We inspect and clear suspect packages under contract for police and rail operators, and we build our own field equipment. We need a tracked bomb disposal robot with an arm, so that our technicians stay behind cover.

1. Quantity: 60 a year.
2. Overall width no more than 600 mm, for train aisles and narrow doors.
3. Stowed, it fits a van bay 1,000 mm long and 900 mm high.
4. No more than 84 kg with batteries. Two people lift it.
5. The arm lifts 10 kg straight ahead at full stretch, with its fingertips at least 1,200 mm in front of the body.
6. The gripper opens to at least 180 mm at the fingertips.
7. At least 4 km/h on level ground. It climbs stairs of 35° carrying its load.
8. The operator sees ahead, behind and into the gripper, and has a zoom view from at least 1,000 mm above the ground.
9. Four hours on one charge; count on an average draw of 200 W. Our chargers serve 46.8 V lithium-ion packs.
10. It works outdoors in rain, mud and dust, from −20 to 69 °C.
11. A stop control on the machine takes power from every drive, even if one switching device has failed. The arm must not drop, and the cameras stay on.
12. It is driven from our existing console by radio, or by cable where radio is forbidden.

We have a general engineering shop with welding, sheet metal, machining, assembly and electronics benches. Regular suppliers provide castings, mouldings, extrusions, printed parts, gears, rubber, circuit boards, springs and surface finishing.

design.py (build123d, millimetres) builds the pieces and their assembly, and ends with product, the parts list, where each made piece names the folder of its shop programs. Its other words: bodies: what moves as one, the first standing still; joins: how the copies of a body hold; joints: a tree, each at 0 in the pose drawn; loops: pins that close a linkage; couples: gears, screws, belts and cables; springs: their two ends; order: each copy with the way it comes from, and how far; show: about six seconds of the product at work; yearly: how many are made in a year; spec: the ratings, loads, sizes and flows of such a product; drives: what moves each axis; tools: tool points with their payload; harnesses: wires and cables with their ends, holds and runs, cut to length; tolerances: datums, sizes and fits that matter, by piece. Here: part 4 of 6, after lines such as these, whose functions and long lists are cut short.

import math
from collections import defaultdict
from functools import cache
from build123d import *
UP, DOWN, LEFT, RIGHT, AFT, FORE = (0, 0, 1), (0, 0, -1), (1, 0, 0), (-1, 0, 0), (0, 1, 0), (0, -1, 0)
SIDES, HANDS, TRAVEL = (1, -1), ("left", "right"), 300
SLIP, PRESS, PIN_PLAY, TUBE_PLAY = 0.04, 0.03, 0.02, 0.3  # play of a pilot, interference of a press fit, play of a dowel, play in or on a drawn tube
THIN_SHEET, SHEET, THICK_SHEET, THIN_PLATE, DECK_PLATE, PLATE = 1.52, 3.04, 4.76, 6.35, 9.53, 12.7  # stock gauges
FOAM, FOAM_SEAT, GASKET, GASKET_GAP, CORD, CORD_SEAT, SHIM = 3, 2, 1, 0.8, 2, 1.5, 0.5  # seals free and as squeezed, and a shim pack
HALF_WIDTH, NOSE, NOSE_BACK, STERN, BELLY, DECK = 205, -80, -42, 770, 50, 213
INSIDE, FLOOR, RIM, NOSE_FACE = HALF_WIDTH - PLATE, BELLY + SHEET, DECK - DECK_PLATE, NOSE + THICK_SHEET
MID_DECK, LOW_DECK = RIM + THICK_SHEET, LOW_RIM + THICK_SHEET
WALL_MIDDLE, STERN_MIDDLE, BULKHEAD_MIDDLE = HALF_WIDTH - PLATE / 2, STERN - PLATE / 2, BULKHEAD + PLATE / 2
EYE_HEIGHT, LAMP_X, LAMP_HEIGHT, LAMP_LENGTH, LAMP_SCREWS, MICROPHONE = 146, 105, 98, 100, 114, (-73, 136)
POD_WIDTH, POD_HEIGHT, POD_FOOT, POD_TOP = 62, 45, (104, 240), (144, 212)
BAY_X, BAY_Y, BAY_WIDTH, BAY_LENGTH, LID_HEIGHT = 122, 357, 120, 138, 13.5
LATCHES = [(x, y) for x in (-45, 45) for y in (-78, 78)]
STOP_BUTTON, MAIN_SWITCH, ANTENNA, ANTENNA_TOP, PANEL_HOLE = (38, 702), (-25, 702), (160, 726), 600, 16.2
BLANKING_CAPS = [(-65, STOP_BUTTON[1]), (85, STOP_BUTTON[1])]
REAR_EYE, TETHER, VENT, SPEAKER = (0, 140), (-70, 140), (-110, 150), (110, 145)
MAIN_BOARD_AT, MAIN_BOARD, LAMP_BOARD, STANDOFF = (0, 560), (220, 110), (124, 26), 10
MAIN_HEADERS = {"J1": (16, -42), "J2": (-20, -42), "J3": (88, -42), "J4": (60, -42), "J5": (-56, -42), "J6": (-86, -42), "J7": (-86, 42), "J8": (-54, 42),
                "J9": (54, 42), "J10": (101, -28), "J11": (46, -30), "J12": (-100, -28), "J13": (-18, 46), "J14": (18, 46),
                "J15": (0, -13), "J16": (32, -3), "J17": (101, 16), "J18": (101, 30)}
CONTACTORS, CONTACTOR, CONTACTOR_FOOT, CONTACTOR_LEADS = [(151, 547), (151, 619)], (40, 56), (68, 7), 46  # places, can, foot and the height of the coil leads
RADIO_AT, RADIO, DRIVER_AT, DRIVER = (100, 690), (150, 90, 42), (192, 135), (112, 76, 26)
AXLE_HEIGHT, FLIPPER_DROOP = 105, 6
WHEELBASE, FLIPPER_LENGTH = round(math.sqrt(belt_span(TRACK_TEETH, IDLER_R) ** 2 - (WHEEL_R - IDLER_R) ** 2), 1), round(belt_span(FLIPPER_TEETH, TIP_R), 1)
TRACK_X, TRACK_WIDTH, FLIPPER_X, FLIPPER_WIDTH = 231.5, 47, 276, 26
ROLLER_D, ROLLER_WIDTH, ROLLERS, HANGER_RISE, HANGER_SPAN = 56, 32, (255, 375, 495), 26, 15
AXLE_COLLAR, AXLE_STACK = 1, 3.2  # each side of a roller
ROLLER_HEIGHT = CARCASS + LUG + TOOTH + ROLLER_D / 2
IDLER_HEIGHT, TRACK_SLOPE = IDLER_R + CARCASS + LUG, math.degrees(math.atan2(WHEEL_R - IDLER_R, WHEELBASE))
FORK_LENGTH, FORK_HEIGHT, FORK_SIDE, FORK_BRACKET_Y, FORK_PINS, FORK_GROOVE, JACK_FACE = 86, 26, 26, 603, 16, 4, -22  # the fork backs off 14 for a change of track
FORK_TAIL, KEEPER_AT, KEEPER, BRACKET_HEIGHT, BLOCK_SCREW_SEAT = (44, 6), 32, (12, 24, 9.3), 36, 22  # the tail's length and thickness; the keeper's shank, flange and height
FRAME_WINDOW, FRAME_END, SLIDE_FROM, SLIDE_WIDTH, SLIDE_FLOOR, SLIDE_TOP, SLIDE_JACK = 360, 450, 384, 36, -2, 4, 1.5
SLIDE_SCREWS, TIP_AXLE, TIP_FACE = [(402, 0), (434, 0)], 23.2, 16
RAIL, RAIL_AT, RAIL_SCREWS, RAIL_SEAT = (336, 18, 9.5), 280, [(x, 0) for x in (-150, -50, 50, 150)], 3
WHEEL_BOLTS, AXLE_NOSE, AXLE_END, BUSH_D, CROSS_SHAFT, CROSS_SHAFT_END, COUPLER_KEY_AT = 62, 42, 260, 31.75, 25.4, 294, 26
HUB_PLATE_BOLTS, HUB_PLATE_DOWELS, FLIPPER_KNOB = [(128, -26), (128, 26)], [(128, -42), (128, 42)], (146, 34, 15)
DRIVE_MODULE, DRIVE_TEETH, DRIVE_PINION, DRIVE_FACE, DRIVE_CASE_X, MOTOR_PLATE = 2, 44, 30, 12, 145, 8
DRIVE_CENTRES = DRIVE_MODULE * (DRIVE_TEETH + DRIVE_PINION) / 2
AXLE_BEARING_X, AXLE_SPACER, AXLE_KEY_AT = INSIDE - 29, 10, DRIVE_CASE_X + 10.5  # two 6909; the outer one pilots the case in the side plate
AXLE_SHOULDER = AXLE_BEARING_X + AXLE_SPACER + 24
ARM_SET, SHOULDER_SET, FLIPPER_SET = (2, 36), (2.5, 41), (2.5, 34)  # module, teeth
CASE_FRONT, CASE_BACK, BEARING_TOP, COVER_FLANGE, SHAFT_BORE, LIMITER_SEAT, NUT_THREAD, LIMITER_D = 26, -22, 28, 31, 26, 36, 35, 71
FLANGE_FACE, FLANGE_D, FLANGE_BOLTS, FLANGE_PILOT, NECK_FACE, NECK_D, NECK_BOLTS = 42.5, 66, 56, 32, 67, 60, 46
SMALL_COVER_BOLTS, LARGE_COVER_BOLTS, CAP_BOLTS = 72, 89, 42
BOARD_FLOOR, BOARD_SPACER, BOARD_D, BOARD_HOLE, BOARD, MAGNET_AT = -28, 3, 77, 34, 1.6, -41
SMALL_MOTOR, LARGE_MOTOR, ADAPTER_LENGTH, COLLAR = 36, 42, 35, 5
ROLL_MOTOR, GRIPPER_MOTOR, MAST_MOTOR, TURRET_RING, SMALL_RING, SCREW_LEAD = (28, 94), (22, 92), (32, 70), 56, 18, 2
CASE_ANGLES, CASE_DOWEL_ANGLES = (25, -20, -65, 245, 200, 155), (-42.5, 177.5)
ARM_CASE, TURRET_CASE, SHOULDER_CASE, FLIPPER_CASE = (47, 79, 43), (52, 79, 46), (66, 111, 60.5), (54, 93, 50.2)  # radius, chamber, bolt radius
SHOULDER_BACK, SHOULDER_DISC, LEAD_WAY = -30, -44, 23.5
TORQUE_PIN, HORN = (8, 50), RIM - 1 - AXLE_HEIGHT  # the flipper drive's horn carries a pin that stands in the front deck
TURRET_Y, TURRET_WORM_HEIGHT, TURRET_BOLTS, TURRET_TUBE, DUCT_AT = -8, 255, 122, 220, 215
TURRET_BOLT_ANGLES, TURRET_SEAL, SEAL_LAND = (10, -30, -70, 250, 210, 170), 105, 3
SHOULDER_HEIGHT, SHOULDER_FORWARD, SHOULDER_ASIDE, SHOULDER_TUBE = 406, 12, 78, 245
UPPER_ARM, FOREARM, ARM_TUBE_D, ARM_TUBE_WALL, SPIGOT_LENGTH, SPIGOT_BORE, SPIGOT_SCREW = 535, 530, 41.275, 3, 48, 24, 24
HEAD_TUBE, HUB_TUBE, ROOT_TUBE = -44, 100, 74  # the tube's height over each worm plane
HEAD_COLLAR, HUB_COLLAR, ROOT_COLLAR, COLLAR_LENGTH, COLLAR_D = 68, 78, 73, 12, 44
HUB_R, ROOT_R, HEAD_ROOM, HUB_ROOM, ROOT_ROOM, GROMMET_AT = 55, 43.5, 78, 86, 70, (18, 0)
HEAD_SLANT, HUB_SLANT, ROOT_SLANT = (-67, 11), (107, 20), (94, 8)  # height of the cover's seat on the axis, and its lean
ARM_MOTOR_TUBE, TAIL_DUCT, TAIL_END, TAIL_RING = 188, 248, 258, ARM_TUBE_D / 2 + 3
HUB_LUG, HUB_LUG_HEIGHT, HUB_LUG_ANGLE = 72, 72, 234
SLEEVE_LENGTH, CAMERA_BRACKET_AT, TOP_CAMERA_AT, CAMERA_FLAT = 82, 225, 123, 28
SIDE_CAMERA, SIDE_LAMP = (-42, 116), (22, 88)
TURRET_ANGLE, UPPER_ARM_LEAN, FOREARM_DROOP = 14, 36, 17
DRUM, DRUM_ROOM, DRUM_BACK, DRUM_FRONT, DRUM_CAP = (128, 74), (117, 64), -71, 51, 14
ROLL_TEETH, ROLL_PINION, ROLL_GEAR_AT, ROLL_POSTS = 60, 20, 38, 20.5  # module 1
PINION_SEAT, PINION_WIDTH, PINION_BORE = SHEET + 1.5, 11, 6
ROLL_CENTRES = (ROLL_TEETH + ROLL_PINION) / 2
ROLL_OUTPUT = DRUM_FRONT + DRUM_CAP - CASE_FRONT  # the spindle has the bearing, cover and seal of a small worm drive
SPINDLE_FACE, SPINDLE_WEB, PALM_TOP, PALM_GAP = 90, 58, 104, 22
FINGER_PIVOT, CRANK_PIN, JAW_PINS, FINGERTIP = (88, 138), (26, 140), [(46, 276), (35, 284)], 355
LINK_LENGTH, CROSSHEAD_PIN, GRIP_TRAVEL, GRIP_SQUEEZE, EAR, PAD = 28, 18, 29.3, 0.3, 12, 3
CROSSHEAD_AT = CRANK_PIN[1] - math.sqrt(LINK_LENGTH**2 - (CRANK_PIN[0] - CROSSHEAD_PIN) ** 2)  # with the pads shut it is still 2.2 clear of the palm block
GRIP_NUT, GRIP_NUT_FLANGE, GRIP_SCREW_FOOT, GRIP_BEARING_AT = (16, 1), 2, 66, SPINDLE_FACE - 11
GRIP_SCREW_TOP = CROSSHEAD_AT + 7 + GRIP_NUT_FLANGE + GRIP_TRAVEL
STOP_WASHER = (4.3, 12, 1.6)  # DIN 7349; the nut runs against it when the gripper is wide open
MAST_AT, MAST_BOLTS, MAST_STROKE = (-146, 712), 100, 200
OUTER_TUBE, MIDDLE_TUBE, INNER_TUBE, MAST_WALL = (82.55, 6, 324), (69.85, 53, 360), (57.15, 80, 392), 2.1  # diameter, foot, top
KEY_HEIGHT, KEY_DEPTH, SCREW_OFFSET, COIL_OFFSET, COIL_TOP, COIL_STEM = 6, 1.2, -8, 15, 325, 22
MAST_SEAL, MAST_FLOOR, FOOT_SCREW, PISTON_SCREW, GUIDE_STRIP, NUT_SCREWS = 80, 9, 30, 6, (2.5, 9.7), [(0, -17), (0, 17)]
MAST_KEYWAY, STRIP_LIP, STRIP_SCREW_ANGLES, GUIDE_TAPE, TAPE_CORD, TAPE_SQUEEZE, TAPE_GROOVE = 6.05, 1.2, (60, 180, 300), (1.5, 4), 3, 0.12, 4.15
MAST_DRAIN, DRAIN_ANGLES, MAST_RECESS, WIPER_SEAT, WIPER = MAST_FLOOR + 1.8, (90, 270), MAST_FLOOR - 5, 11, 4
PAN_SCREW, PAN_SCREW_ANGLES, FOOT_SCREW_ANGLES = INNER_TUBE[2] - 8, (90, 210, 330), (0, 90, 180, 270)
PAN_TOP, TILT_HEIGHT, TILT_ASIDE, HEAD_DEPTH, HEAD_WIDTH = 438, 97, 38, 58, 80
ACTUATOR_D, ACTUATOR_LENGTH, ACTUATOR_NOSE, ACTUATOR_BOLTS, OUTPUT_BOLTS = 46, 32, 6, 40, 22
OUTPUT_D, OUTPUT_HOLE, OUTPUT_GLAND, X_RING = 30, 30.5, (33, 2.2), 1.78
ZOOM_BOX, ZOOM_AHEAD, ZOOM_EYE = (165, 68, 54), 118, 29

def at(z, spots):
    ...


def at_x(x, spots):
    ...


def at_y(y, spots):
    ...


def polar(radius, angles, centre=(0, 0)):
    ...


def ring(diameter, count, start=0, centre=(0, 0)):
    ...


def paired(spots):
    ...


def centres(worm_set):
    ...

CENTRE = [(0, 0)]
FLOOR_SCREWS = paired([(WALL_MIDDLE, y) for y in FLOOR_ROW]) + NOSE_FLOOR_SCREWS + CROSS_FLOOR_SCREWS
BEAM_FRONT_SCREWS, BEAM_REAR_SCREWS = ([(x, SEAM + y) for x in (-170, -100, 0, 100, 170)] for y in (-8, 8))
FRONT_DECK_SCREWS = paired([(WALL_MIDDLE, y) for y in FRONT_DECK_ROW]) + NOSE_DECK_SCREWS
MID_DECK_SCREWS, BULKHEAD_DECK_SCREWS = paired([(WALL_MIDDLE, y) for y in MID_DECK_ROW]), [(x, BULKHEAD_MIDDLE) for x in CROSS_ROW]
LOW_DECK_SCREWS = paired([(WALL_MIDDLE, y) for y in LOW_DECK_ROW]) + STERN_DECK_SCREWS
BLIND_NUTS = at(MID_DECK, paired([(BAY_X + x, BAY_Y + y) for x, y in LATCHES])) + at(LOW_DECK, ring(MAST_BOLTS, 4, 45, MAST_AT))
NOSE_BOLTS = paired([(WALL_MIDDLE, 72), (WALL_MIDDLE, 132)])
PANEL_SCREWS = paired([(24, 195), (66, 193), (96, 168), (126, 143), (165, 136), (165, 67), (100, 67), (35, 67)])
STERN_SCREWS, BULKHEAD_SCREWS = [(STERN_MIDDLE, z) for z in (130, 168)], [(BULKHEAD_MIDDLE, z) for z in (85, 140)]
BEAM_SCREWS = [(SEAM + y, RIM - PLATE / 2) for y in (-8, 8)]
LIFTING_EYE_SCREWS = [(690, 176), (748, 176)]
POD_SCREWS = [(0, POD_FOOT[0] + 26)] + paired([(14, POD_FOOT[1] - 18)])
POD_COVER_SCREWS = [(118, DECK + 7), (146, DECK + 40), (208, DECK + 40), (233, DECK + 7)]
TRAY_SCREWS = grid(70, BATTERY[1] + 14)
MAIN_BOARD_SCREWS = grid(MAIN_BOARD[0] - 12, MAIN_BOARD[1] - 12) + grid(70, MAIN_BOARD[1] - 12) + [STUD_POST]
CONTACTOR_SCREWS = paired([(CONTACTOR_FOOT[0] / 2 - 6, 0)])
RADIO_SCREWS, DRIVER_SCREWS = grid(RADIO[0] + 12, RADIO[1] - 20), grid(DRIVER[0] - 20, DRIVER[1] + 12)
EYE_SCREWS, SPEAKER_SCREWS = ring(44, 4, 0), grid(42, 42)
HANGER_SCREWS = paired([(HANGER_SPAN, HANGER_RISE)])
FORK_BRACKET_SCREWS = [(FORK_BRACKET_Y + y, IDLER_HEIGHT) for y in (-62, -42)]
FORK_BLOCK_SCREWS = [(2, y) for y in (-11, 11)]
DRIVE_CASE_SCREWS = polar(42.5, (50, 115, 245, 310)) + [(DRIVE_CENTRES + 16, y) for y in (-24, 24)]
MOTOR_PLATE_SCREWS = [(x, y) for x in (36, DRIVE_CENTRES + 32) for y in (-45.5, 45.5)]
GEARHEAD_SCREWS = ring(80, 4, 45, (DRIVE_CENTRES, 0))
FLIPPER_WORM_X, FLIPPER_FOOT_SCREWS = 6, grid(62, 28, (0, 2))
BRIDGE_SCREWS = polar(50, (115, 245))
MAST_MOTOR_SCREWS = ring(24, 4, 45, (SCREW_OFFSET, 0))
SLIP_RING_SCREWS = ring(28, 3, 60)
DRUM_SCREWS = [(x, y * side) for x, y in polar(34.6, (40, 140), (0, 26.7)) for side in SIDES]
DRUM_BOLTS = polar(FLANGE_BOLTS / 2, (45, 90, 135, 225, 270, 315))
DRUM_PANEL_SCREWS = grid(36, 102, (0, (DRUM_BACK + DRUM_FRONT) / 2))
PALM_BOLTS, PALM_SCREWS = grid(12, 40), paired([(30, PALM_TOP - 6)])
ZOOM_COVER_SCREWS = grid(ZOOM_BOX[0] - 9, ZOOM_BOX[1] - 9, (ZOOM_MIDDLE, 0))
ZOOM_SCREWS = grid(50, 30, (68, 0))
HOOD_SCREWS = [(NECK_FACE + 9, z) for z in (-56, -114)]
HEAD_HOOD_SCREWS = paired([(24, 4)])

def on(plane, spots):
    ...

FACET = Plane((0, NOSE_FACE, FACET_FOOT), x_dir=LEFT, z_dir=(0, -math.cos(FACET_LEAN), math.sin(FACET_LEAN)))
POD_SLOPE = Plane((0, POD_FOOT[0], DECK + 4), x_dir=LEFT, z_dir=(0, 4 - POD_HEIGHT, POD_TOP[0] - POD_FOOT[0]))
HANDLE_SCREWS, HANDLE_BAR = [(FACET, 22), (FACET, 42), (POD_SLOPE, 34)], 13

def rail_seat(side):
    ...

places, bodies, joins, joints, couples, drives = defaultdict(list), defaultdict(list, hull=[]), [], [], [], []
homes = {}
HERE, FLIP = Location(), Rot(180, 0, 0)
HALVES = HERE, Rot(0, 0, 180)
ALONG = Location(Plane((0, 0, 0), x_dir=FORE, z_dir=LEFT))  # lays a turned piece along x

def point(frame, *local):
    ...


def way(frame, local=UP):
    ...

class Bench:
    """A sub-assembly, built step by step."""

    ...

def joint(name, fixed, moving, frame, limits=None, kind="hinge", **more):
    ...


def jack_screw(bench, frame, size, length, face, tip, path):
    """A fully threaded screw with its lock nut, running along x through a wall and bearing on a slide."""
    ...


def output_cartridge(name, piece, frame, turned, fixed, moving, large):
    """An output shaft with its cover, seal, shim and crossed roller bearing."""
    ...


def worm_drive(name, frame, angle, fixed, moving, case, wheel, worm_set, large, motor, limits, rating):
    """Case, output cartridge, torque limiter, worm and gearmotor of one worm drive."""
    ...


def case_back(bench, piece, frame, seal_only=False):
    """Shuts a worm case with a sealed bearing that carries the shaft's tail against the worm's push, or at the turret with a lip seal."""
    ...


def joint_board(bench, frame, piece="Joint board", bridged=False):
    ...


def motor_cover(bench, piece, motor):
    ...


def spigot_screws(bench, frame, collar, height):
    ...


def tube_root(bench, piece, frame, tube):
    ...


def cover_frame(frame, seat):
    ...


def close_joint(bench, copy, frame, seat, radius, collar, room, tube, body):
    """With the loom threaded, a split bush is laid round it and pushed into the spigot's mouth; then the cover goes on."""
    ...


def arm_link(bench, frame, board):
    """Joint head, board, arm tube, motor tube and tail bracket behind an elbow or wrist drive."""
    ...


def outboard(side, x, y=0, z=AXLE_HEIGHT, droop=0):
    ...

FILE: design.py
def running_wheel(name, piece, frame):
    bench = Bench(name, "hull")
    bench.wheel = bench.put(piece, frame, body=name)
    for turn in (HERE, FLIP):
        joins.append([bench.bearing("Bearing 6001", frame * turn * Pos(0, 0, ROLLER_WIDTH / 2 - 8), name, "hull")[0], bench.wheel, "press"])
    bench.put("Roller axle", frame, DOWN)
    bench.put("Axle washer", frame * Pos(0, 0, ROLLER_WIDTH / 2 + 0.2))
    joint(name, "hull", name, frame)
    return bench


def hull_side(side, hand):
    """A side plate with its track drive, driver, rollers and idler."""
    bench, wheels, pinion = Bench(f"{hand} side", "hull"), f"{hand} wheels", f"{hand} pinion"
    middle, case = outboard(side, 0), outboard(side, DRIVE_CASE_X)
    plate = bench.plate = bench.put(f"{hand.capitalize()} side plate", HERE)
    bench.put("Axle seal", outboard(side, HALF_WIDTH) * FLIP, DOWN, join=("press", plate))
    housing = Bench(f"{hand} drive case", "hull")
    housing.put("Drive case", case)
    housing.bearing("Bearing 6909", outboard(side, AXLE_BEARING_X), "hull", wheels)
    housing.put("Axle spacer", outboard(side, AXLE_BEARING_X + 12), UP, wheels)
    housing.bearing("Bearing 6909", outboard(side, AXLE_SHOULDER - 12), "hull", wheels)
    bench.mount(housing, middle, DOWN)
    bench.each("Countersunk screw M6x25", middle, at(HALF_WIDTH, DRIVE_CASE_SCREWS), UP)
    axle = bench.put("Drive axle", middle, UP, wheels)
    bench.put("Cross shaft seal", outboard(side, AXLE_END - 31) * FLIP, DOWN, wheels, ("press", axle))
    bench.put("Axle bush", outboard(side, AXLE_END), UP, wheels, ("press", axle))
    for half in HALVES:
        bench.put("Key 6x14", middle * half * Pos(15, 0, AXLE_KEY_AT), body=wheels, path=[(4, 0, 0), (0, 0, -40)])
    gear = bench.put("Axle gear", case * Pos(0, 0, 2), DOWN, wheels)
    bench.put("Lock nut", case * Pos(0, 0, 2) * FLIP, UP, wheels)

    power, face = Bench(f"{hand} track motor", "hull"), case * Pos(DRIVE_CENTRES, 0, -MOTOR_PLATE)
    meshed = face * Rot(0, 0, 180 / DRIVE_PINION)
    power.put("Motor plate", case)
    motor = [power.copy("Track gearmotor", face), power.copy("Track gearmotor shaft", meshed, pinion)]
    power.step(motor, face, DOWN)
    power.each("Countersunk screw M6x20, thread lock", case, at(0, GEARHEAD_SCREWS), UP)
    small = power.put("Drive pinion", meshed * Pos(0, 0, 9), UP, pinion)
    power.put("End washer", face * Pos(0, 0, 29), UP, pinion)
    power.each("Countersunk screw M6x20, thread lock", face, at(33.5, CENTRE), UP, pinion)
    bench.mount(power, middle, DOWN)
    bench.each("Cap screw M5x20", case, at(-MOTOR_PLATE, MOTOR_PLATE_SCREWS), DOWN)
    wall = outboard(side, INSIDE, *DRIVER_AT) * FLIP * Rot(0, 0, 90 + 90 * side)
    bench.put("Track driver", wall, path=[(0, 0, 1), way(wall.inverse(), (0, 0, 130))])
    bench.each("Cap screw M4x12", wall, at(6, DRIVER_SCREWS), UP, path=[(0, 0, 34), (-120 * side, 0, 0)])

    centre, bracket = outboard(side, TRACK_X, WHEELBASE, IDLER_HEIGHT), outboard(side, TRACK_X, FORK_BRACKET_Y, IDLER_HEIGHT)
    fork = Bench(f"{hand} idler fork", "hull")
    yoke = fork.put("Idler fork", centre)
    fork.dowels("Hardened dowel 10x50", yoke, centre, [(14 - FORK_LENGTH, 0, z * FORK_PINS) for z in SIDES], RIGHT)
    fork.put("Fork bracket", bracket, RIGHT)
    bench.mount(fork, centre)
    bench.each("Cap screw M8x20, thread lock", bracket, [(y - FORK_BRACKET_Y, 0, HALF_WIDTH - TRACK_X + 8) for y, z in FORK_BRACKET_SCREWS], UP)
    bench.each("Cap screw M6x60, thread lock", bracket, at(BLOCK_SCREW_SEAT, FORK_BLOCK_SCREWS), UP)
    keeper = outboard(side, HALF_WIDTH, WHEELBASE + KEEPER_AT, IDLER_HEIGHT)
    bench.put("Fork keeper", keeper)
    bench.each("Countersunk screw M6x20, thread lock", keeper, at(KEEPER[2], CENTRE), UP)
    bench.runners = [running_wheel(f"{hand} idler", "Idler", centre)]
    bench.mount(bench.runners[0], centre, LEFT)
    bench.each("Button screw M8x50, thread lock", centre, at(FORK_SIDE - 1, CENTRE), UP)
    jack_screw(bench, bracket, 8, 70, JACK_FACE, WHEELBASE - FORK_LENGTH - FORK_BRACKET_Y, [(-58, 0, 0), (0, 0, 100)])
    bench.each("Set screw M5x5", bracket, [(4, 0, FORK_SIDE)], UP)

    for k, y in enumerate(ROLLERS, 1):
        hanger = outboard(side, HALF_WIDTH, y, ROLLER_HEIGHT) * Rot(0, 0, 90 - 90 * side)
        bench.put("Roller hanger", hanger)
        bench.each("Countersunk screw M6x20, thread lock", hanger, at(DECK_PLATE, HANGER_SCREWS), UP)
        centre = hanger * Pos(0, 0, DECK_PLATE + AXLE_COLLAR + ROLLER_WIDTH / 2)
        bench.runners.append(running_wheel(f"{hand} roller {k}", "Roller", centre))
        bench.mount(bench.runners[-1], centre)
        bench.each("Button screw M8x45, thread lock", centre, at(ROLLER_WIDTH / 2 + AXLE_STACK, CENTRE), UP)

    joint(f"{hand} track", "hull", wheels, outboard(1, side * TRACK_X))
    joint(pinion, "hull", pinion, outboard(1, side * DRIVE_CASE_X, DRIVE_CENTRES))
    couples.append({"follows": pinion, "drive": f"{hand} track", "ratio": -DRIVE_TEETH / DRIVE_PINION, "between": [small, gear]})
    drives.append({"joint": f"{hand} track", "by": motor, "rated": 26, "peak": 65, "speed": 780, "brake": True})
    return bench


def running_gear(robot, side, hand, runners):
    """Wheels, track and flipper of one side."""
    wheels, upright = f"{hand} wheels", Rot(90 - 90 * side, 0, 0)
    track, flipper = outboard(side, TRACK_X, droop=TRACK_SLOPE), outboard(side, FLIPPER_X, droop=FLIPPER_DROOP)
    wheel = robot.put("Track wheel", outboard(side, TRACK_X), UP, wheels)
    band = robot.put("Main track", track * upright, (0, 0, side))
    outer = robot.put("Flipper wheel", outboard(side, FLIPPER_X), UP, wheels)
    robot.each("Cap screw M6x60, thread lock", outboard(side, FLIPPER_X), at(4, ring(WHEEL_BOLTS, 4)), UP, wheels)
    couples.extend({"follows": runner.name, "drive": f"{hand} track", "between": [runner.wheel, wheel], "belt": band} for runner in runners)

    arm, tip, name = Bench(f"{hand} flipper", "flippers"), flipper * Pos(FLIPPER_LENGTH, 0, 0), f"{hand} tip wheel"
    slide = Bench(f"{hand} flipper tip", name)
    carrier = slide.put("Tip slide", flipper, body="flippers")
    for turn in (HERE, FLIP):
        joins.append([slide.bearing("Bearing 6001", tip * turn * Pos(0, 0, 1), "flippers", name)[0], carrier, "press"])
    slide.put("Tip axle", tip)
    tips = []
    for turn in (HERE, FLIP):
        slide.put("Tip shim", tip * turn * Pos(0, 0, 9))
        tips.append(slide.put("Tip wheel", tip * turn))
        slide.each("Countersunk screw M6x12, thread lock", tip * turn, at(TIP_FACE, CENTRE), UP)
    arm.dowels("Hardened dowel 6x20", arm.put("Flipper frame", flipper), flipper, at(-1, HUB_PLATE_DOWELS), UP)
    for edge in SIDES:
        rail = flipper * Location(rail_seat(edge))
        arm.put("Wear rail", rail)
        arm.each("Button screw M3x8", rail, at(RAIL_SEAT, RAIL_SCREWS), UP)
    arm.mount(slide, flipper, LEFT)
    jack_screw(arm, flipper * Pos(0, 0, SLIDE_JACK), 6, 35, FRAME_WINDOW, SLIDE_FROM, [(-30, 0, 0), (0, 0, 60)])
    arm.each("Button screw M6x12", flipper, at(SLIDE_TOP, SLIDE_SCREWS), UP)
    hub = Bench(f"{hand} flipper hub", "flippers")
    hub.put("Flipper hub plate", flipper)
    hub.each("Flipper knob", flipper, [FLIPPER_KNOB], LEFT)
    arm.mount(hub, flipper)
    arm.each("Cap screw M8x25", flipper, at(15, HUB_PLATE_BOLTS), UP)
    band = robot.put("Flipper belt", flipper * upright, (0, 0, side), "flippers")  # hung loose round its wheel; the flipper goes into it with its tip backed off
    robot.mount(arm, flipper)
    robot.put("End washer", flipper * Pos(0, 0, 18.5), UP, "flippers")
    robot.each("Countersunk screw M6x20, thread lock", flipper, at(23, CENTRE), UP, "flippers")
    joint(name, "flippers", name, tip)
    couples.append({"follows": name, "drive": f"{hand} track", "between": [tips[0], outer], "belt": band})


def driving_camera(bench, frame):
    bezel = Bench(f"bezel {len(places['Camera bezel']) + 1}", "hull")
    bezel.put("Camera window", frame, DOWN, join=("glue", bezel.put("Camera bezel", frame)))
    bench.put("Driving camera", frame * Pos(0, 0, -THICK_SHEET), DOWN)
    bench.mount(bezel, frame)
    bench.each("Countersunk screw M3x16", frame, at(5, EYE_SCREWS), UP)


def wall_frame(x, y, z, out):
    return Location(Plane((x, y, z), x_dir=LEFT, z_dir=out))


FLIPPER_DRIVE = outboard(1, FLIPPER_WORM_X)
TURRET_DRIVE = Location(Plane((0, TURRET_Y, TURRET_WORM_HEIGHT), x_dir=AFT, z_dir=UP))
SHOULDER_DRIVE = Pos(0, TURRET_Y, 0) * Rot(0, 0, TURRET_ANGLE) * outboard(-1, SHOULDER_ASIDE, -SHOULDER_FORWARD, SHOULDER_HEIGHT)
SHOULDER_ANGLE, ELBOW_ANGLE, WRIST_ANGLE = UPPER_ARM_LEAN - 90, UPPER_ARM_LEAN + FOREARM_DROOP - 90, 90 + FOREARM_DROOP
UPPER_ARM_FRAME = SHOULDER_DRIVE * Rot(0, 0, SHOULDER_ANGLE)
ELBOW_DRIVE = UPPER_ARM_FRAME * Pos(UPPER_ARM, 0, HUB_TUBE + HEAD_TUBE) * Rot(0, 180, 0)
FOREARM_FRAME = ELBOW_DRIVE * Rot(0, 0, ELBOW_ANGLE)
WRIST_DRIVE = FOREARM_FRAME * Pos(FOREARM, 0, ROOT_TUBE + HEAD_TUBE) * Rot(0, 180, 0)
DRUM_FRAME = WRIST_DRIVE * Rot(0, 0, WRIST_ANGLE) * Pos(0, 0, FLANGE_FACE + DRUM[1] / 2) * Rot(0, 90, 0)
MAST = Pos(*MAST_AT, LOW_DECK)
HEAD = MAST * Pos(0, 0, PAN_TOP - 4 + ACTUATOR_NOSE)
ZOOM = HEAD * Location(Plane((4 - TILT_ASIDE - ACTUATOR_NOSE, 0, TILT_HEIGHT), x_dir=FORE, z_dir=RIGHT))


def build_chassis(robot):
    floor = robot.put("Floor", HERE)
    bench = worm_drive("flippers", FLIPPER_DRIVE, -FLIPPER_DROOP, "hull", "flippers", "Flipper case", "Flipper worm wheel", FLIPPER_SET, False, "Heavy", [0, 230], (235, 335, 16.5))
    bench.put("Dowel 12x20", Pos(*TORQUE_PIN, AXLE_HEIGHT + HORN - 13), join=("press", "Flipper case-1"))
    case_back(bench, "Flipper case back", FLIPPER_DRIVE)
    bench.each("Cap screw M4x12", FLIPPER_DRIVE, at(BOARD_FLOOR, polar(FLIPPER_CASE[2], CASE_ANGLES)), DOWN)
    joint_board(bench, FLIPPER_DRIVE)
    turned, flange = outboard(1, 0, droop=FLIPPER_DROOP), outboard(1, FLIPPER_WORM_X + FLANGE_FACE, droop=FLIPPER_DROOP)
    bench.put("Flipper coupler", flange, UP, "flippers")
    bench.each("Cap screw M5x12", flange, at(5, ring(FLANGE_BOLTS, 8)), UP, "flippers")
    shaft = Bench("cross shaft", "flippers")
    shaft.put("Cross shaft", turned)
    for half in HALVES:
        shaft.put("Key 8x45", flange * half * Pos(CROSS_SHAFT / 2 - 4, 0, COUPLER_KEY_AT), LEFT)
    bench.mount(shaft, turned, travel=420)
    bench.each("Set screw M6x8", flange, [(0, CROSS_SHAFT / 2 + 8, COUPLER_KEY_AT)], AFT, "flippers")
    robot.mount(bench, HERE)
    robot.sealed("Button screw M6x12", 6, HERE, at(BELLY, [(FLIPPER_WORM_X + z, y) for y, z in FLIPPER_FOOT_SCREWS]), DOWN)

    for side in SIDES:
        tray = Pos(side * BAY_X, BAY_Y, FLOOR)
        robot.put("Battery tray", tray)
        robot.sealed("Button screw M4x12", 4, tray, at(-SHEET, TRAY_SCREWS), DOWN)
    radio, board = Pos(*RADIO_AT, FLOOR), Pos(*MAIN_BOARD_AT, FLOOR)
    robot.put("Radio", radio)
    robot.sealed("Button screw M4x10, thread lock", 4, radio, at(-SHEET, RADIO_SCREWS), DOWN)
    robot.each("Standoff", board, at(0, MAIN_BOARD_SCREWS), UP)
    robot.sealed("Button screw M3x8", 3, board, at(-SHEET, MAIN_BOARD_SCREWS), DOWN)
    robot.put("Main board", board * Pos(0, 0, STANDOFF))
    robot.each("Button screw M3x6", board, at(STANDOFF + BOARD, MAIN_BOARD_SCREWS), UP)
    for spot in CONTACTORS:
        foot = Pos(*spot, FLOOR)
        robot.put("Drive contactor", foot)
        robot.sealed("Button screw M4x10, thread lock", 4, foot, at(-SHEET, CONTACTOR_SCREWS), DOWN)

    sides = [hull_side(side, hand) for side, hand in zip(SIDES, HANDS)]
    for side, bench in zip(SIDES, sides):
        robot.mount(bench, HERE, (side, 0, 0))
    bulkhead, beam = robot.put("Bulkhead", HERE), robot.put("Deck beam", HERE)
    stern = Bench("stern", "hull")
    transom = stern.put("Rear plate", HERE)
    driving_camera(stern, wall_frame(REAR_EYE[0], STERN, REAR_EYE[1], AFT))
    for piece, (x, z) in (("Tether socket", TETHER), ("Vent", VENT)):
        stern.panel_part(piece, wall_frame(x, STERN, z, AFT), THICK_SHEET)
    speaker = wall_frame(SPEAKER[0], STERN - THICK_SHEET, SPEAKER[1], AFT)
    stern.put("Loudspeaker", speaker, DOWN)
    stern.sealed("Cap screw M3x10", 3, speaker, at(THICK_SHEET, SPEAKER_SCREWS), UP)
    robot.mount(stern, HERE, AFT)
    for side in SIDES:
        robot.each("Countersunk screw M5x25", HERE, at_x(side * HALF_WIDTH, STERN_SCREWS + BULKHEAD_SCREWS + BEAM_SCREWS), (side, 0, 0))
        robot.put("Lifting eye", Pos(side * (HALF_WIDTH + THIN_PLATE / 2), 0, 0), (side, 0, 0))
        robot.each("Cap screw M6x16, thread lock", HERE, at_x(side * (HALF_WIDTH + THIN_PLATE), LIFTING_EYE_SCREWS), (side, 0, 0))

    nose = Bench("nose", "hull")
    panel = nose.put("Nose panel", HERE)
    driving_camera(nose, wall_frame(0, NOSE, EYE_HEIGHT, FORE))
    nose.panel_part("Microphone", wall_frame(MICROPHONE[0], NOSE, MICROPHONE[1], FORE), THICK_SHEET)
    for side in SIDES:
        lamp, posts = wall_frame(side * LAMP_X, NOSE_FACE, LAMP_HEIGHT, FORE), paired([(LAMP_SCREWS / 2, 0)])
        nose.put("Lamp window", lamp, DOWN, join=("glue", panel))
        nose.put("Lamp bezel", lamp * Pos(0, 0, THICK_SHEET), join=("glue", panel))
        nose.each("Spacer 4", lamp, at(0, posts), DOWN)
        nose.put("Lamp board", lamp * Pos(0, 0, -4 - BOARD), DOWN)
        nose.each("Cap screw M3x10", lamp, at(-4 - BOARD, posts), DOWN)
    bow = nose.put("Nose frame", HERE, AFT)
    nose.each("Button screw M4x12", HERE, at_y(NOSE, PANEL_SCREWS), FORE)
    robot.mount(nose, HERE, FORE)
    robot.each("Button screw M5x50", HERE, at_y(NOSE, NOSE_BOLTS), FORE)
    robot.each("Button screw M5x12", HERE, at(BELLY, FLOOR_SCREWS), DOWN)
    walls = [bench.plate for bench in sides]
    # The tub's seams are bonded with polyurethane sealant as well as screwed
    joins.extend([wall, other, "glue"] for wall in (floor, *walls) for other in (bow, bulkhead, transom))
    joins.extend([wall, other, "glue"] for wall in walls for other in (floor, beam))
    robot.put("Deck seal", HERE, join=("glue", *walls, bow, beam, transom))
    for side, hand, bench in zip(SIDES, HANDS, sides):
        running_gear(robot, side, hand, bench.runners)


def mast_stage(name, body, level, size, parts):
    """A sliding tube with its piston and lead nut."""
    stage, flange = Bench(f"{name.lower()} mast stage", body), MAST * Pos(SCREW_OFFSET, 0, size[1] - 8)
    stage.put(f"{level} mast piston", MAST * Pos(0, 0, size[1]))
    stage.put(f"{level} piston O-ring", MAST * Pos(0, 0, size[1] - 4), DOWN)
    stage.steps.append({"put": [stage.copy(f"{level} guide tape", MAST * Pos(0, 0, size[1] - 4 - GUIDE_TAPE[1] / 2))], "in_place": "wound"})
    stage.screwed = [stage.copy(f"{level} mast nut", flange)] + [stage.copy(*part) for part in parts]
    stage.step(stage.screwed, MAST, DOWN)
    stage.each("Button screw M3x10", flange, at(-3, NUT_SCREWS), DOWN)
    stage.tube = stage.put(f"{name} mast tube", MAST)
    stage.around("Button screw M3x10", MAST, size[0], size[1] + PISTON_SCREW, (90, 270))
    return stage


def mast_guide(bench, level, tube, size, inner, body):
    """A collar with its guide strip and wiper, and the key that keeps the tube inside it from turning."""
    guide, frame = Bench(f"{level.lower()} mast guide", body), MAST * Pos(0, 0, size[2])
    collar = guide.put(f"{level} mast collar", frame)
    guide.put(f"{level} guide strip", frame * Pos(0, 0, STRIP_LIP))
    guide.put(f"{level} mast wiper", frame * Pos(0, 0, WIPER_SEAT), join=("press", collar))
    bench.mount(guide, MAST)
    key = bench.each("Dowel 6x20", frame, [(inner[0] / 2 - KEY_DEPTH + 0.2, 0, KEY_HEIGHT)], LEFT, body)
    bench.around("Set screw M6x16, thread lock", frame, inner[0] + SLIP + 2 * (GUIDE_STRIP[0] + 16), KEY_HEIGHT, STRIP_SCREW_ANGLES, body)
    joins.extend([[collar, tube, "glue"], [*key, collar, "press"]])

def build_mast(deck):
    foot, screw = Bench("mast", "hull"), MAST * Pos(SCREW_OFFSET, 0, 0) * Rot(0, 0, 45)
    base = foot.put("Mast foot", MAST)
    foot.put("Mast motor gasket", MAST * Pos(0, 0, MAST_RECESS), DOWN)
    flange = screw * Pos(0, 0, MAST_RECESS - GASKET_GAP)
    motor = foot.unit([("Mast gearmotor", "hull"), ("Mast gearmotor shaft", "mast screw")], flange, DOWN)
    foot.each("Countersunk screw M3x12, thread lock", MAST, at(MAST_FLOOR, MAST_MOTOR_SCREWS), UP)
    spindle = foot.put("Mast screw", flange, UP, "mast screw", ("clamp", motor[1]))
    coil = MAST * Pos(COIL_OFFSET, 0, 0)
    foot.put("Cable end O-ring", coil * Pos(0, 0, MAST_FLOOR - 1.25))

    middle = mast_stage("Middle", "mast middle", "Lower", MIDDLE_TUBE, [("Mast hollow screw", screw, "mast hollow screw")])
    foot.mount(middle, MAST)
    outer = foot.put("Outer mast tube", MAST, travel=380)
    foot.around("Button screw M3x6", MAST, OUTER_TUBE[0], FOOT_SCREW, FOOT_SCREW_ANGLES)
    mast_guide(foot, "Lower", outer, OUTER_TUBE, MIDDLE_TUBE, "hull")
    inner = mast_stage("Inner", "mast top", "Upper", INNER_TUBE, [])
    foot.mount(inner, MAST, travel=320)
    mast_guide(foot, "Upper", middle.tube, MIDDLE_TUBE, INNER_TUBE, "mast middle")
    nut, hollow, upper_nut = middle.screwed + inner.screwed
    cord = [foot.copy("Spiral cable", coil * Pos(0, 0, MAST_FLOOR + 9)), foot.copy("Spiral cable end", coil * Pos(0, 0, MAST_FLOOR)), foot.copy("Spiral cable end", coil * Pos(0, 0, COIL_TOP) * FLIP, "mast top")]
    foot.step(cord, MAST, UP, travel=420)
    anchor = foot.put("Coil anchor", MAST * Pos(0, 0, COIL_TOP), UP, "mast top", ("glue", inner.tube))
    joins.extend([[cord[1], base, "snap"], [cord[2], anchor, "snap"]])

    head, pan = Bench("camera head", "mast top"), HEAD * Pos(0, 0, -ACTUATOR_NOSE)
    head.put("Pan base", MAST)
    head.put("Output X-ring", pan * Pos(0, 0, OUTPUT_GLAND[1] / 2), DOWN)
    panner = head.unit([("Servo actuator", "mast top"), ("Servo actuator output", "head")], pan, DOWN)
    head.each("Countersunk screw M3x10, thread lock", pan, at(4, ring(ACTUATOR_BOLTS, 4, 45)), UP)
    rings = head.unit([("Small slip ring", "mast top"), ("Small slip ring rotor", "head")], pan * Pos(0, 0, -ACTUATOR_LENGTH - 4), DOWN)
    joins.extend([part, other, "glue"] for part, other in zip(rings, panner))
    bracket = head.put("Head bracket", HEAD, UP, "head")
    head.put("Head grommet", HEAD * Pos(0, 0, 3.5), UP, "head", ("glue", bracket))
    head.each("Cap screw M3x10", HEAD, at(5, ring(OUTPUT_BOLTS, 4, 45)), UP, "head")
    tilt = ZOOM * Pos(0, 0, -ACTUATOR_NOSE)
    head.put("Output X-ring", tilt * Pos(0, 0, OUTPUT_GLAND[1] / 2), DOWN, "head")
    tilter = head.unit([("Servo actuator", "head"), ("Servo actuator output", "camera")], tilt, DOWN)
    head.each("Countersunk screw M3x10, thread lock", tilt, at(4, ring(ACTUATOR_BOLTS, 4, 45)), UP, "head")
    box = Bench("zoom camera", "camera")
    housing = box.put("Zoom housing", ZOOM)
    box.put("Camera window", ZOOM * Pos(ZOOM_AHEAD - 2, 0, ZOOM_EYE) * ALONG, join=("glue", housing))
    box.put("Zoom bezel", ZOOM * Pos(ZOOM_AHEAD, 0, ZOOM_EYE) * ALONG, join=("glue", housing))
    box.put("Head grommet", ZOOM * Pos(0, 0, 0.5), join=("glue", housing))
    box.panel_part("Head lamp", ZOOM * wall_frame(0, ZOOM_BOX[1] / 2, ZOOM_EYE, AFT), 3, path=[(0, 0, 12), (0, 60, 0)])
    box.put("Zoom camera", ZOOM)
    box.each("Countersunk screw M3x10, thread lock", ZOOM, at(0, ZOOM_SCREWS), DOWN)
    head.mount(box, ZOOM)
    head.each("Cap screw M3x10", ZOOM, at(5, ring(OUTPUT_BOLTS, 4, 45)), UP, "camera")
    head.put("Zoom cover", ZOOM * Pos(0, 0, ZOOM_BOX[2]), UP, "camera")
    head.each("Countersunk screw M3x8", ZOOM, at(ZOOM_BOX[2] + SHEET, ZOOM_COVER_SCREWS), UP, "camera")
    head.put("Head hood", HEAD, LEFT, "head")
    for side in SIDES:
        head.each("Button screw M3x8", HEAD, at_y(side * HEAD_DEPTH / 2, HEAD_HOOD_SCREWS), (0, side, 0), "head")
    foot.mount(head, MAST)
    foot.around("Button screw M5x8, thread lock", MAST, INNER_TUBE[0] + 16, PAN_SCREW, PAN_SCREW_ANGLES, "mast top")
    foot.put("Mast O-ring", MAST * Pos(0, 0, CORD_SEAT / 2), DOWN)
    deck.mount(foot, MAST)
    for x, y in ring(MAST_BOLTS, 4, 45):
        deck.each("Cap screw M5x16", MAST, [(x, y, OUTER_TUBE[1])], UP, path=[(0, 0, 60), (4 * x, 4 * y, 0)])

    joint("mast lift", "hull", "mast middle", MAST, [0, MAST_STROKE], "slide")
    joint("mast second stage", "mast middle", "mast top", MAST, [0, MAST_STROKE], "slide")
    joint("mast screw", "hull", "mast screw", screw)
    joint("mast hollow screw", "mast middle", "mast hollow screw", screw * Pos(0, 0, 60))
    joint("camera pan", "mast top", "head", HEAD)
    joint("camera tilt", "head", "camera", ZOOM, [-45, 90])
    couples.extend([{"follows": "mast screw", "drive": "mast lift", "ratio": -360 / SCREW_LEAD, "between": [spindle, nut], "unit": True},
                    {"follows": "mast hollow screw", "drive": "mast screw", "ratio": 1, "between": [hollow, spindle], "unit": True},
                    {"follows": "mast second stage", "drive": "mast hollow screw", "ratio": -SCREW_LEAD / 360, "between": [upper_nut, hollow], "unit": True}])
    drives.extend([{"joint": "mast lift", "by": motor, "rated": 220, "peak": 500, "speed": 10},
                   {"joint": "camera pan", "by": panner, "rated": 2.4, "peak": 4.8, "speed": 90},
                   {"joint": "camera tilt", "by": tilter, "rated": 2.4, "peak": 4.8, "speed": 45}])


def build_decks(robot):
    turret = worm_drive("turret", TURRET_DRIVE, TURRET_ANGLE, "hull", "turret", "Turret case", "Arm worm wheel", ARM_SET, True, "Light", None, (55, 110, 16.5))
    case_back(turret, "Turret base", TURRET_DRIVE, seal_only=True)
    sole = DECK - TURRET_WORM_HEIGHT
    turret.each("Cap screw M5x20", TURRET_DRIVE, at(sole + 11, polar(TURRET_CASE[2], CASE_ANGLES)), DOWN)
    joint_board(turret, TURRET_DRIVE)
    turret.put("Turret O-ring", TURRET_DRIVE * Pos(0, 0, sole + CORD_SEAT / 2), DOWN)
    tube = motor_cover(turret, "Turret motor tube", SMALL_MOTOR)
    turret.put("Turret tube cap", turret.near * Pos(0, 0, COLLAR + TURRET_TUBE), join=("glue", tube))
    deck = Bench("front deck", "hull")
    plate = deck.put("Front deck", HERE)
    deck.put("Cable duct", Pos(-centres(ARM_SET), TURRET_Y + DUCT_AT, DECK), join=("glue", plate))
    deck.mount(turret, HERE)
    deck.each("Cap screw M6x16, thread lock", TURRET_DRIVE, at(sole + 7, polar(TURRET_BOLTS / 2, TURRET_BOLT_ANGLES)), UP)
    bridge, under = Bench("turret slip ring", "hull"), TURRET_DRIVE * Pos(0, 0, RIM - TURRET_WORM_HEIGHT)
    bridge.put("Slip ring bridge", under * Pos(0, 0, -SHEET))
    joins.append([bridge.unit([("Turret slip ring", "hull"), ("Turret slip ring rotor", "turret")], under)[1], turret.shaft, "glue"])
    bridge.each("Button screw M3x6", under, at(-SHEET, SLIP_RING_SCREWS), DOWN)
    deck.mount(bridge, HERE, DOWN)
    deck.each("Button screw M3x8", under, at(-SHEET, BRIDGE_SCREWS), DOWN)
    for side in SIDES:
        pod = Pos(side * (HALF_WIDTH - POD_WIDTH / 2), 0, 0)
        deck.put("Deck pod", pod)
        deck.each("Countersunk screw M6x20, thread lock", pod, at(RIM, POD_SCREWS), DOWN)
        for face in SIDES:
            deck.put("Pod cover", pod * Pos(face * (POD_WIDTH + THIN_SHEET) / 2, 0, 0))
            deck.each("Button screw M3x8", pod, at_x(face * (POD_WIDTH / 2 + THIN_SHEET), POD_COVER_SCREWS), (face, 0, 0), travel=30)
    robot.mount(deck, HERE)
    robot.each("Countersunk screw M5x20", HERE, at(DECK, FRONT_DECK_SCREWS), UP)
    robot.each("Countersunk screw M5x16", HERE, at(DECK, BEAM_FRONT_SCREWS), UP)
    for side in SIDES:
        handle = Pos(side * WALL_MIDDLE, 0, 0)
        robot.put("Handle", handle, (0, -0.6, 0.8))
        for plane in (FACET, POD_SLOPE):
            robot.each("Cap screw M5x16", handle, on(plane.offset(HANDLE_BAR - 6), [(0, up) for face, up in HANDLE_SCREWS if face is plane]), plane.z_dir)

    deck = Bench("rear deck", "hull")
    plate = deck.put("Rear deck", HERE)
    joins.extend([nut, plate, "press"] for nut in deck.each("Blind clinch nut", Pos(0, 0, -THICK_SHEET), BLIND_NUTS, DOWN))
    for piece, spot in (("Emergency stop button", STOP_BUTTON), ("Main switch", MAIN_SWITCH), ("Antenna base", ANTENNA), *(("Blanking cap", spot) for spot in BLANKING_CAPS)):
        deck.panel_part(piece, Pos(*spot, LOW_DECK), THICK_SHEET)
    deck.put("Antenna rod", Pos(*ANTENNA, LOW_DECK))
    build_mast(deck)
    robot.mount(deck, HERE, path=[(0, 0, 20), (0, 20, 0), (0, 0, TRAVEL)])
    robot.each("Button screw M5x16", HERE, at(MID_DECK, MID_DECK_SCREWS) + at(LOW_DECK, LOW_DECK_SCREWS), UP)
    robot.each("Button screw M5x12", HERE, at(MID_DECK, BEAM_REAR_SCREWS), UP)
    robot.sealed("Button screw M5x16", 5, HERE, at(MID_DECK, BULKHEAD_DECK_SCREWS), UP)
    for side in SIDES:
        bay = Pos(side * BAY_X, BAY_Y, MID_DECK)
        robot.put("Battery", Pos(side * BAY_X, BAY_Y, FLOOR) * Rot(0, 0, 90 - 90 * side))
        lid = Bench(f"battery lid {len(places['Battery'])}", "hull")
        cover = lid.put("Battery lid", bay)
        lid.put("Battery pad", bay * Pos(0, 0, LID_HEIGHT - 3) * FLIP, join=("glue", cover))
        lid.put("Lid gasket", bay * Pos(0, 0, FOAM_SEAT - FOAM), DOWN, join=("glue", cover))
        robot.mount(lid, HERE, path=[(0, 0, 6), (0, 0, 100)])
        robot.sealed("Wing screw", 5, bay, at(LID_HEIGHT, LATCHES), UP)


def build_gripper():
    frame, bench = DRUM_FRAME, Bench("gripper", "gripper")
    bench.put("Drum front cap", frame, body="drum")
    output = frame * Pos(0, 0, ROLL_OUTPUT)
    bench.mount(output_cartridge("wrist roll", "Roll spindle", output, frame, "drum", "gripper", False), frame)
    bench.each("Cap screw M3x12", output, at(COVER_FLANGE, ring(SMALL_COVER_BOLTS, 8, 22.5)), UP, "drum")
    bench.put("Key 6x10", frame * Pos(15, 0, ROLL_GEAR_AT + 7), path=[(3.5, 0, 0), (0, 0, -40)])
    gear = bench.put("Roll gear", frame * Pos(0, 0, ROLL_GEAR_AT), DOWN)
    bench.put("Lock nut", frame * Pos(0, 0, ROLL_GEAR_AT) * FLIP)
    web = frame * Pos(0, 0, SPINDLE_WEB)
    closer = bench.unit([("Gripper gearmotor", "gripper"), ("Gripper gearmotor shaft", "gripper screw")], web, DOWN)
    bench.each("Cap screw M2x8", web, at(3, ring(17, 3)), UP)
    sleeve = bench.put("Slip ring sleeve", web * Pos(0, 0, -GRIPPER_MOTOR[1]), DOWN, join=("glue", closer[0]))
    bench.rings = bench.unit([("Small slip ring", "drum"), ("Small slip ring rotor", "gripper")], frame * Pos(0, 0, DRUM_BACK - DRUM_CAP + 3), DOWN)
    joins.append([bench.rings[1], sleeve, "glue"])

    power, face = Bench("roll motor", "drum"), frame * Pos(0, ROLL_CENTRES, ROLL_GEAR_AT - 2 - SHEET)
    meshed, posts = face * Rot(0, 0, 180 / ROLL_PINION), paired([(ROLL_POSTS, 0)])
    power.put("Roll motor plate", face)
    roller = [power.copy("Roll gearmotor", face), power.copy("Roll gearmotor shaft", meshed, "roll pinion")]
    power.step(roller, face, DOWN)
    power.each("Countersunk screw M3x8", face, at(SHEET, paired([(11, 0)])), UP)
    pinion = power.put("Roll pinion", meshed * Pos(0, 0, PINION_SEAT), UP, "roll pinion")
    power.put("Pinion washer", face * Pos(0, 0, PINION_SEAT + PINION_WIDTH), UP, "roll pinion")
    power.each("Cap screw M2.5x6", face, at(PINION_SEAT + PINION_WIDTH + 0.8, CENTRE), UP, "roll pinion")
    bench.each("Spacer 13", face, at(SHEET + 13, posts), DOWN, "drum")
    bench.mount(power, frame, DOWN)
    bench.each("Cap screw M3x25", face, at(0, posts), DOWN, "drum")

    thrust, seat = Bench("gripper screw", "gripper screw"), frame * Pos(0, 0, GRIP_BEARING_AT)
    screw = thrust.put("Gripper screw", frame)
    thrust.bearing("Bearing 3000", seat, "gripper", "gripper screw", DOWN)
    thrust.put("Gripper screw lock nut", seat * FLIP)  # with thread locker
    bench.mount(thrust, frame)
    bench.put("Palm block", frame)
    bench.each("Cap screw M4x12", frame, at(PALM_TOP - 6, PALM_BOLTS), UP)
    slider = Bench("crosshead", "crosshead")
    slider.put("Crosshead", frame * Pos(0, 0, CROSSHEAD_AT))
    nut = slider.put("Gripper nut", frame * Pos(0, 0, CROSSHEAD_AT + 7))  # with thread locker
    bench.mount(slider, frame)
    bench.put("Stop washer", frame * Pos(0, 0, GRIP_SCREW_TOP), UP, "gripper screw")
    bench.each("Button screw M4x10, thread lock", frame, at(GRIP_SCREW_TOP + STOP_WASHER[2], CENTRE), UP, "gripper screw")

    bench.loops = []
    for number, turn in enumerate((0, 180), 1):
        flat, finger, link = frame * Rot(0, 0, turn) * Location(Plane.YZ), f"finger {number}", f"link {number}"
        claw = Bench(finger, finger)
        bone = claw.put("Finger", flat)
        jaw = claw.put("Jaw", flat, AFT)
        joins.extend([pin, other, "press"] for pin in claw.each("Dowel 6x20", flat, at(-10, JAW_PINS), UP) for other in (bone, jaw))
        claw.put("Jaw pad", flat * Pos(PAD, FINGERTIP - 20, 0) * Rot(0, -90, 0), join=("glue", jaw))
        bench.mount(claw, flat, LEFT)
        ends = [(CROSSHEAD_PIN, CROSSHEAD_AT), CRANK_PIN]
        lean = math.degrees(math.atan2(ends[1][1] - ends[0][1], ends[1][0] - ends[0][0]))
        pins = bench.each("Dowel 6x18", flat, at(-9, ends), UP, link)
        for out, z in ((UP, EAR / 2 + 0.1), (DOWN, -EAR / 2 - 0.1 - SHEET)):
            bench.put("Finger link", flat * Pos(*ends[0], z) * Rot(0, 0, lean) * Pos(LINK_LENGTH / 2, 0, 0), out, link, ("press", *pins))
        joint(finger, "gripper", finger, flat * Pos(*FINGER_PIVOT, 0) * FLIP, [-0.3, 26])
        joint(link, "crosshead", link, flat * Pos(*ends[0], 0) * FLIP, [-1, 16])
        bench.loops.append({"between": [link, finger], "at": point(flat, *CRANK_PIN, 0), "axis": way(flat)})
    cheeks = []
    for turn in (0, 180):
        cheek = frame * Rot(0, 0, turn) * Location(Plane.YZ.offset(PALM_GAP / 2))
        cheeks.append(bench.put("Palm plate", cheek))
        bench.each("Button screw M6x12", cheek, at(THICK_SHEET, PALM_SCREWS), UP)
    joins.extend([pin, cheek, "press"] for pin in bench.each("Dowel 8x32", frame, at_x(-16, paired([FINGER_PIVOT])), LEFT) for cheek in cheeks)

    joint("wrist roll", "drum", "gripper", frame)
    joint("roll pinion", "drum", "roll pinion", face)
    joint("grip", "gripper", "crosshead", frame * Pos(0, 0, CROSSHEAD_AT), [-GRIP_SQUEEZE, GRIP_TRAVEL], "slide")
    joint("gripper screw", "gripper", "gripper screw", web)
    couples.extend([{"follows": "roll pinion", "drive": "wrist roll", "ratio": -ROLL_TEETH / ROLL_PINION, "between": [pinion, gear]},
                    {"follows": "gripper screw", "drive": "grip", "ratio": -360 / SCREW_LEAD, "between": [screw, nut], "unit": True}])
    drives.extend([{"joint": "wrist roll", "by": roller, "rated": 12, "peak": 20, "speed": 45, "brake": True}, {"joint": "grip", "by": closer, "rated": 2100, "peak": 3200, "speed": 6.5}])
    return bench


def build_arm(robot):
    frame = SHOULDER_DRIVE
    bench = worm_drive("shoulder", frame, SHOULDER_ANGLE, "turret", "upper arm", "Shoulder case", "Shoulder worm wheel", SHOULDER_SET, True, "Heavy", [-142, 38], (285, 370, 14))
    bench.dowels("Hardened dowel 4x12", bench.case, frame, at(SHOULDER_BACK + 7, polar(SHOULDER_CASE[2], CASE_DOWEL_ANGLES)), DOWN)
    case_back(bench, "Shoulder bracket", frame)
    bench.each("Cap screw M5x20", frame, at(SHOULDER_DISC + 6, polar(SHOULDER_CASE[2], CASE_ANGLES)), DOWN)
    joint_board(bench, frame, bridged=True)
    tube = motor_cover(bench, "Shoulder motor tube", LARGE_MOTOR)
    bench.put("Shoulder tube cap", bench.near * Pos(0, 0, COLLAR + SHOULDER_TUBE), join=("glue", tube))
    robot.mount(bench, HERE)
    seat = SHOULDER_HEIGHT - TURRET_WORM_HEIGHT - NECK_FACE - 12
    robot.each("Cap screw M6x25", frame, at_y(seat, ring(NECK_BOLTS, 8, 22.5, (SHOULDER_FORWARD, -SHOULDER_ASIDE))), FORE, "turret")

    bench = worm_drive("elbow", ELBOW_DRIVE, ELBOW_ANGLE, "upper arm", "forearm", "Arm worm case", "Arm worm wheel", ARM_SET, False, "Elbow", [-150, 20], (165, 210, 16.5))
    tube = arm_link(bench, ELBOW_DRIVE, "Joint board")
    tube_root(bench, "Shoulder hub", UPPER_ARM_FRAME, tube)
    spigot_screws(bench, UPPER_ARM_FRAME, HUB_COLLAR, HUB_TUBE)
    bench.around("Cap screw M6x16, thread lock", UPPER_ARM_FRAME, 2 * HUB_LUG, HUB_LUG_HEIGHT, [HUB_LUG_ANGLE])
    robot.mount(bench, UPPER_ARM_FRAME)
    robot.each("Cap screw M6x20", UPPER_ARM_FRAME, at(NECK_FACE + 8, ring(NECK_BOLTS, 8, 22.5)), UP, "upper arm")

    bench = worm_drive("wrist pitch", WRIST_DRIVE, WRIST_ANGLE, "forearm", "drum", "Arm worm case", "Arm worm wheel", ARM_SET, False, "Light", [-85, 230], (55, 110, 18))
    tube = arm_link(bench, WRIST_DRIVE, "Wrist board")
    along = FOREARM_FRAME * Pos(0, 0, ROOT_TUBE) * ALONG * Rot(0, 0, 180)
    clamp, sight = along * Pos(0, 0, CAMERA_BRACKET_AT), Bench("aiming camera", "forearm")
    joins.append([sight.put("Camera bracket", clamp), tube, "clamp"])
    sight.put("Aiming camera", clamp * Pos(*SIDE_CAMERA, -52))
    sight.put("Arm lamp", clamp * Pos(*SIDE_LAMP, -16))
    sight.each("Set screw M6x8", clamp, [(SIDE_LAMP[0] + 26, SIDE_LAMP[1], 10)], LEFT)
    sight.each("Set screw M6x8", clamp, [(SIDE_CAMERA[0], SIDE_CAMERA[1] + 31, 10)], AFT)
    bench.mount(sight, along, DOWN)
    bench.each("Cap screw M5x20", clamp, [(-11, -35, 10)], RIGHT)
    bench.put("Forearm sleeve", along * Pos(0, 0, ROOT_COLLAR), DOWN, join=("glue", tube))
    tube_root(bench, "Forearm root", FOREARM_FRAME, tube)
    spigot_screws(bench, FOREARM_FRAME, ROOT_COLLAR, ROOT_TUBE)
    pad = along * Pos(-CAMERA_FLAT, 0, TOP_CAMERA_AT) * Rot(0, -90, 0)
    bench.put("Gripper camera", pad)
    bench.each("Cap screw M3x45", pad, at(40, [(0, -9), (0, 9)]), UP)
    robot.mount(bench, FOREARM_FRAME)
    robot.each("Cap screw M5x12", FOREARM_FRAME, at(FLANGE_FACE + 5, ring(FLANGE_BOLTS, 8)), UP, "forearm")

    frame = DRUM_FRAME
    robot.put("Drum", frame, RIGHT, "drum")
    robot.each("Cap screw M5x12", frame, at_x(DRUM_ROOM[1] / 2, DRUM_BOLTS), RIGHT, "drum")
    robot.put("Drum panel", frame, RIGHT, "drum")
    robot.each("Button screw M3x6", frame, at_x(-DRUM[1] / 2 - THIN_SHEET, DRUM_PANEL_SCREWS), RIGHT, "drum")
    gripper = build_gripper()
    robot.mount(gripper, frame)
    robot.each("Cap screw M3x16", frame, at(DRUM_FRONT + DRUM_CAP - 5, DRUM_SCREWS), UP, "drum")
    cap = Bench("drum rear cap", "drum")
    socket = cap.put("Slip ring bush", frame * Pos(0, 0, DRUM_BACK - DRUM_CAP + 3), join=("glue", cap.put("Drum rear cap", frame)))
    joins.append([gripper.rings[0], socket, "press"])
    robot.mount(cap, frame, DOWN)
    robot.each("Cap screw M3x16", frame, at(DRUM_BACK - DRUM_CAP + 5, DRUM_SCREWS), DOWN, "drum")

    robot.put("Shoulder hood", SHOULDER_DRIVE, DOWN, "turret")
    for side in SIDES:
        robot.each("Button screw M4x10, thread lock", SHOULDER_DRIVE, at_x(side * 49, HOOD_SCREWS), (side, 0, 0), "turret", travel=30)
    close_joint(robot, "Shoulder hub-1", UPPER_ARM_FRAME, HUB_SLANT, HUB_R, HUB_COLLAR, HUB_ROOM, HUB_TUBE, "upper arm")
    close_joint(robot, "Forearm root-1", FOREARM_FRAME, ROOT_SLANT, ROOT_R, ROOT_COLLAR, ROOT_ROOM, ROOT_TUBE, "forearm")
    robot.put("Grommet", cover_frame(FOREARM_FRAME, ROOT_SLANT) * Pos(*GROMMET_AT, 0), UP, "forearm")
    for k, (drive, body) in enumerate(((ELBOW_DRIVE, "upper arm"), (WRIST_DRIVE, "forearm")), 1):
        close_joint(robot, f"Joint head-{k}", drive, HEAD_SLANT, ARM_CASE[0], HEAD_COLLAR, HEAD_ROOM, HEAD_TUBE, body)
        robot.put("Tail cap", drive * Pos(TAIL_END, centres(ARM_SET), 0) * ALONG, UP, body, ("glue", f"Tail bracket-{k}"), travel=40)
    return gripper.loops


robot = Bench("robot", "hull")
build_chassis(robot)
build_decks(robot)
loops = build_arm(robot)


# Wiring
# Rails: VBAT, 46.8 V from two packs of 8.5 Ah, fused 25 A each. The main switch feeds the 12 V, 5 A converter, and through the stop button's two contacts in series the coils of both drive contactors and the precharge.
#   VDRIVE comes from VBAT through contactors K1 and K2 in series and 10 mm2 leads: 42 A with every motor at its rating, 88 A at the peak. Each contactor breaks 100 A DC, so either stops all drives.
#   The supervisor closes them only when both mirror contacts report them open and VDRIVE has been charged through 33 ohm.
#   VDRIVE feeds each track driver (10 A rated, 25 A at the peak torque) by 20 A and AWG14; the driver runs its motor's phases, encoder and spring brake.
#   It also feeds VM by 15 A for turret, shoulder, elbow, wrist pitch, wrist roll and gripper; VM_FLIP by 10 A for the flippers; VM_MAST by 2 A for the lift; VM_HEAD by 1 A for pan and tilt.
#   Each joint board fuses its motor's leads (VMOT) with 7 A, and the wrist board the thin wires and slip ring of the drum (VTOOL) with 3 A.
#   These gearmotors carry their own CAN drivers. Without current, spring brakes hold flippers, shoulder, elbow and wrist roll, and worms and screws the rest.
#   +12V leaves the board by a fuse for each branch: 1.5 A for the arm's boards, cameras and lamp (0.8 A, through a 2 A way of the slip ring),
#   3 A for the radio with the driving cameras, and 1 A each for the flipper board, the camera head and the nose lamps.
# One ten-way bus (VM twice, +12V, three returns, CAN, one 100BASE-T1 pair) runs from board to board through the hollow shafts; slip rings carry it over the endless axes.
# Light runs that lie still are stock cables; the arm's bus and whatever passes a joint or a tight duct are looms of fine-stranded PTFE wires, sleeved except where they twist.
# CAN and network run on twisted pairs throughout: bare pairs in the looms, and stock cables that are stranded in pairs.
# In each shaft the loom is tied and clamped untwisted at the middle of the joint's range.

harnesses = []
MOTOR_AMPS = {"turret": 1.5, "shoulder": 5, "elbow": 3.8, "wrist pitch": 1.5, "wrist roll": 0.7, "grip": 1.5}  # at the rated torque, in their order along the bus
FLIPPER_AMPS, TRACK_AMPS, PACK_AMPS, SIGNAL_AMPS, BUS_CONTACT_AMPS = 5, 10, 20, 0.05, 7
DRIVE_AMPS, COIL_AMPS = 50, 0.7  # what the two pack fuses pass, and a contactor's coil as it pulls in
WIRE_COLOURS = ("white", "brown", "green", "yellow", "grey", "pink", "blue", "red", "black", "violet")  # DIN 47100
CABLE_D = {"2x0.25": 3.6, "2x0.34": 3.8, "8x0.14": 4.6, "2x2x0.14": 3.7, "2x2x0.25": 4.2, "3x2x0.34": 5.1, "4x2x0.14": 4.7, "4x2x0.25": 5.4, "4x2x0.5": 6.4}  # stock PTFE cables, cores x mm2
DATA_PAIRS, PAIR_D = {("CANH", "CANL"): 120, ("ETH_P", "ETH_N"): 100, ("HEAD_P", "HEAD_N"): 100}, 1.8  # ohms
FREE_LENGTHS = {
    "left battery": [130, 155],
    "left driver": [100, 95, 105, 200, 80, 135, 105],
    "left track phases": [62],
    "left track encoder": [70],
    "right battery": [130, 155],
    "right driver": [100, 95, 105, 225, 70, 125, 70],
    "right track phases": [62],
    "right track encoder": [70],
    "flipper bus": [95, 125, 130, 130, 100],
    "flipper motor": [125, 70, 210],
    "lamps": [105, 130, 120, 120, 145, 75, 220],
    "front camera": [210, 145, 140, 135, 265],
    "microphone": [125, 195, 140, 135, 300],
    "rear camera": [80],
    "tether": [145],
    "loudspeaker": [75],
    "radio": [185],
    "aerial": [145],
    "main switch": [175],
    "stop button": [180],
    "contactor feed": [135],
    "contactor link": [51],
    "contactor return": [120],
    "contactor 1 coil": [60],
    "contactor 2 coil": [60],
    "mast motor": [215],
    "mast foot": [200],
    "mast top": [110, 110],
    "camera head": [80, 200, 70],
    "head lamp": [45],
    "turret bus": [80, 140, 290, 140],
    "turret ring": [64],
    "turret motor": [170, 225],
    "turret neck": [185],
    "shoulder motor": [100, 330],
    "upper arm": [50, 195, 455, 60, 85, 275],
    "forearm": [50, 160, 460, 60, 85, 315, 160, 180],
    "gripper camera": [175],
    "arm lamp": [125],
    "drum": [50, 145, 41, 80],
    "gripper motor": [70],
}


def hold(frame, spot=(0, 0, 0), along=UP, **by):
    return {**by, "at": point(frame, *spot), "along": way(frame, along)}


def tie(host, frame, spot, normal, along, height=8, sideways=False):
    """A tie mount stuck on a face of a copy, right after that copy goes in."""
    place, (bench, body) = frame * Location(Plane(spot, x_dir=along, z_dir=normal)), homes[host]
    mount = bench.copy("Tie mount", place, body)
    bench.steps.insert(next(k + 1 for k, step in enumerate(bench.steps) if host in step.get("put", ())), {"put": [mount], **({"path": [way(place, (40, 0, 0)), [0, 0, TRAVEL]]} if sideways else {"from": way(place), "travel": TRAVEL})})
    joins.append([mount, host, "glue"])
    return hold(place, (0, 0, height), LEFT, tie=mount)


def bush(copy):
    piece, number = copy.split("-")
    return hold(places[piece][int(number) - 1], (0, 0, 5), by=copy, after=copy)


def bridge_tie(number):
    return hold(places["Loom bridge"][number - 1], (-2.4, 0, 3), tie=f"Loom bridge-{number}")


def end(copy, by, frame, spot, out, row=None, **more):
    return {"on": copy, "by": by, "at": point(frame, *spot), "out": way(frame, out), **({"row": way(frame, row)} if row else {}), **more}


def header(board, ref, **more):
    return {"board": board, "ref": ref, "keyed": "labelled, and cut to reach its own socket only", **more}


def bus_header(board, ref, **more):
    return header(board, ref, amps=BUS_CONTACT_AMPS, **more)  # contacts for AWG18, four of the ten under load


def main(ref, **more):
    return header("Main board-1", ref, **more)


def above(ref, height, aft=0):
    return [MAIN_BOARD_AT[0] + MAIN_HEADERS[ref][0], MAIN_BOARD_AT[1] + MAIN_HEADERS[ref][1] + aft, FLOOR + height]


def via(frame, *spots):
    return [point(frame, *spot) for spot in spots]
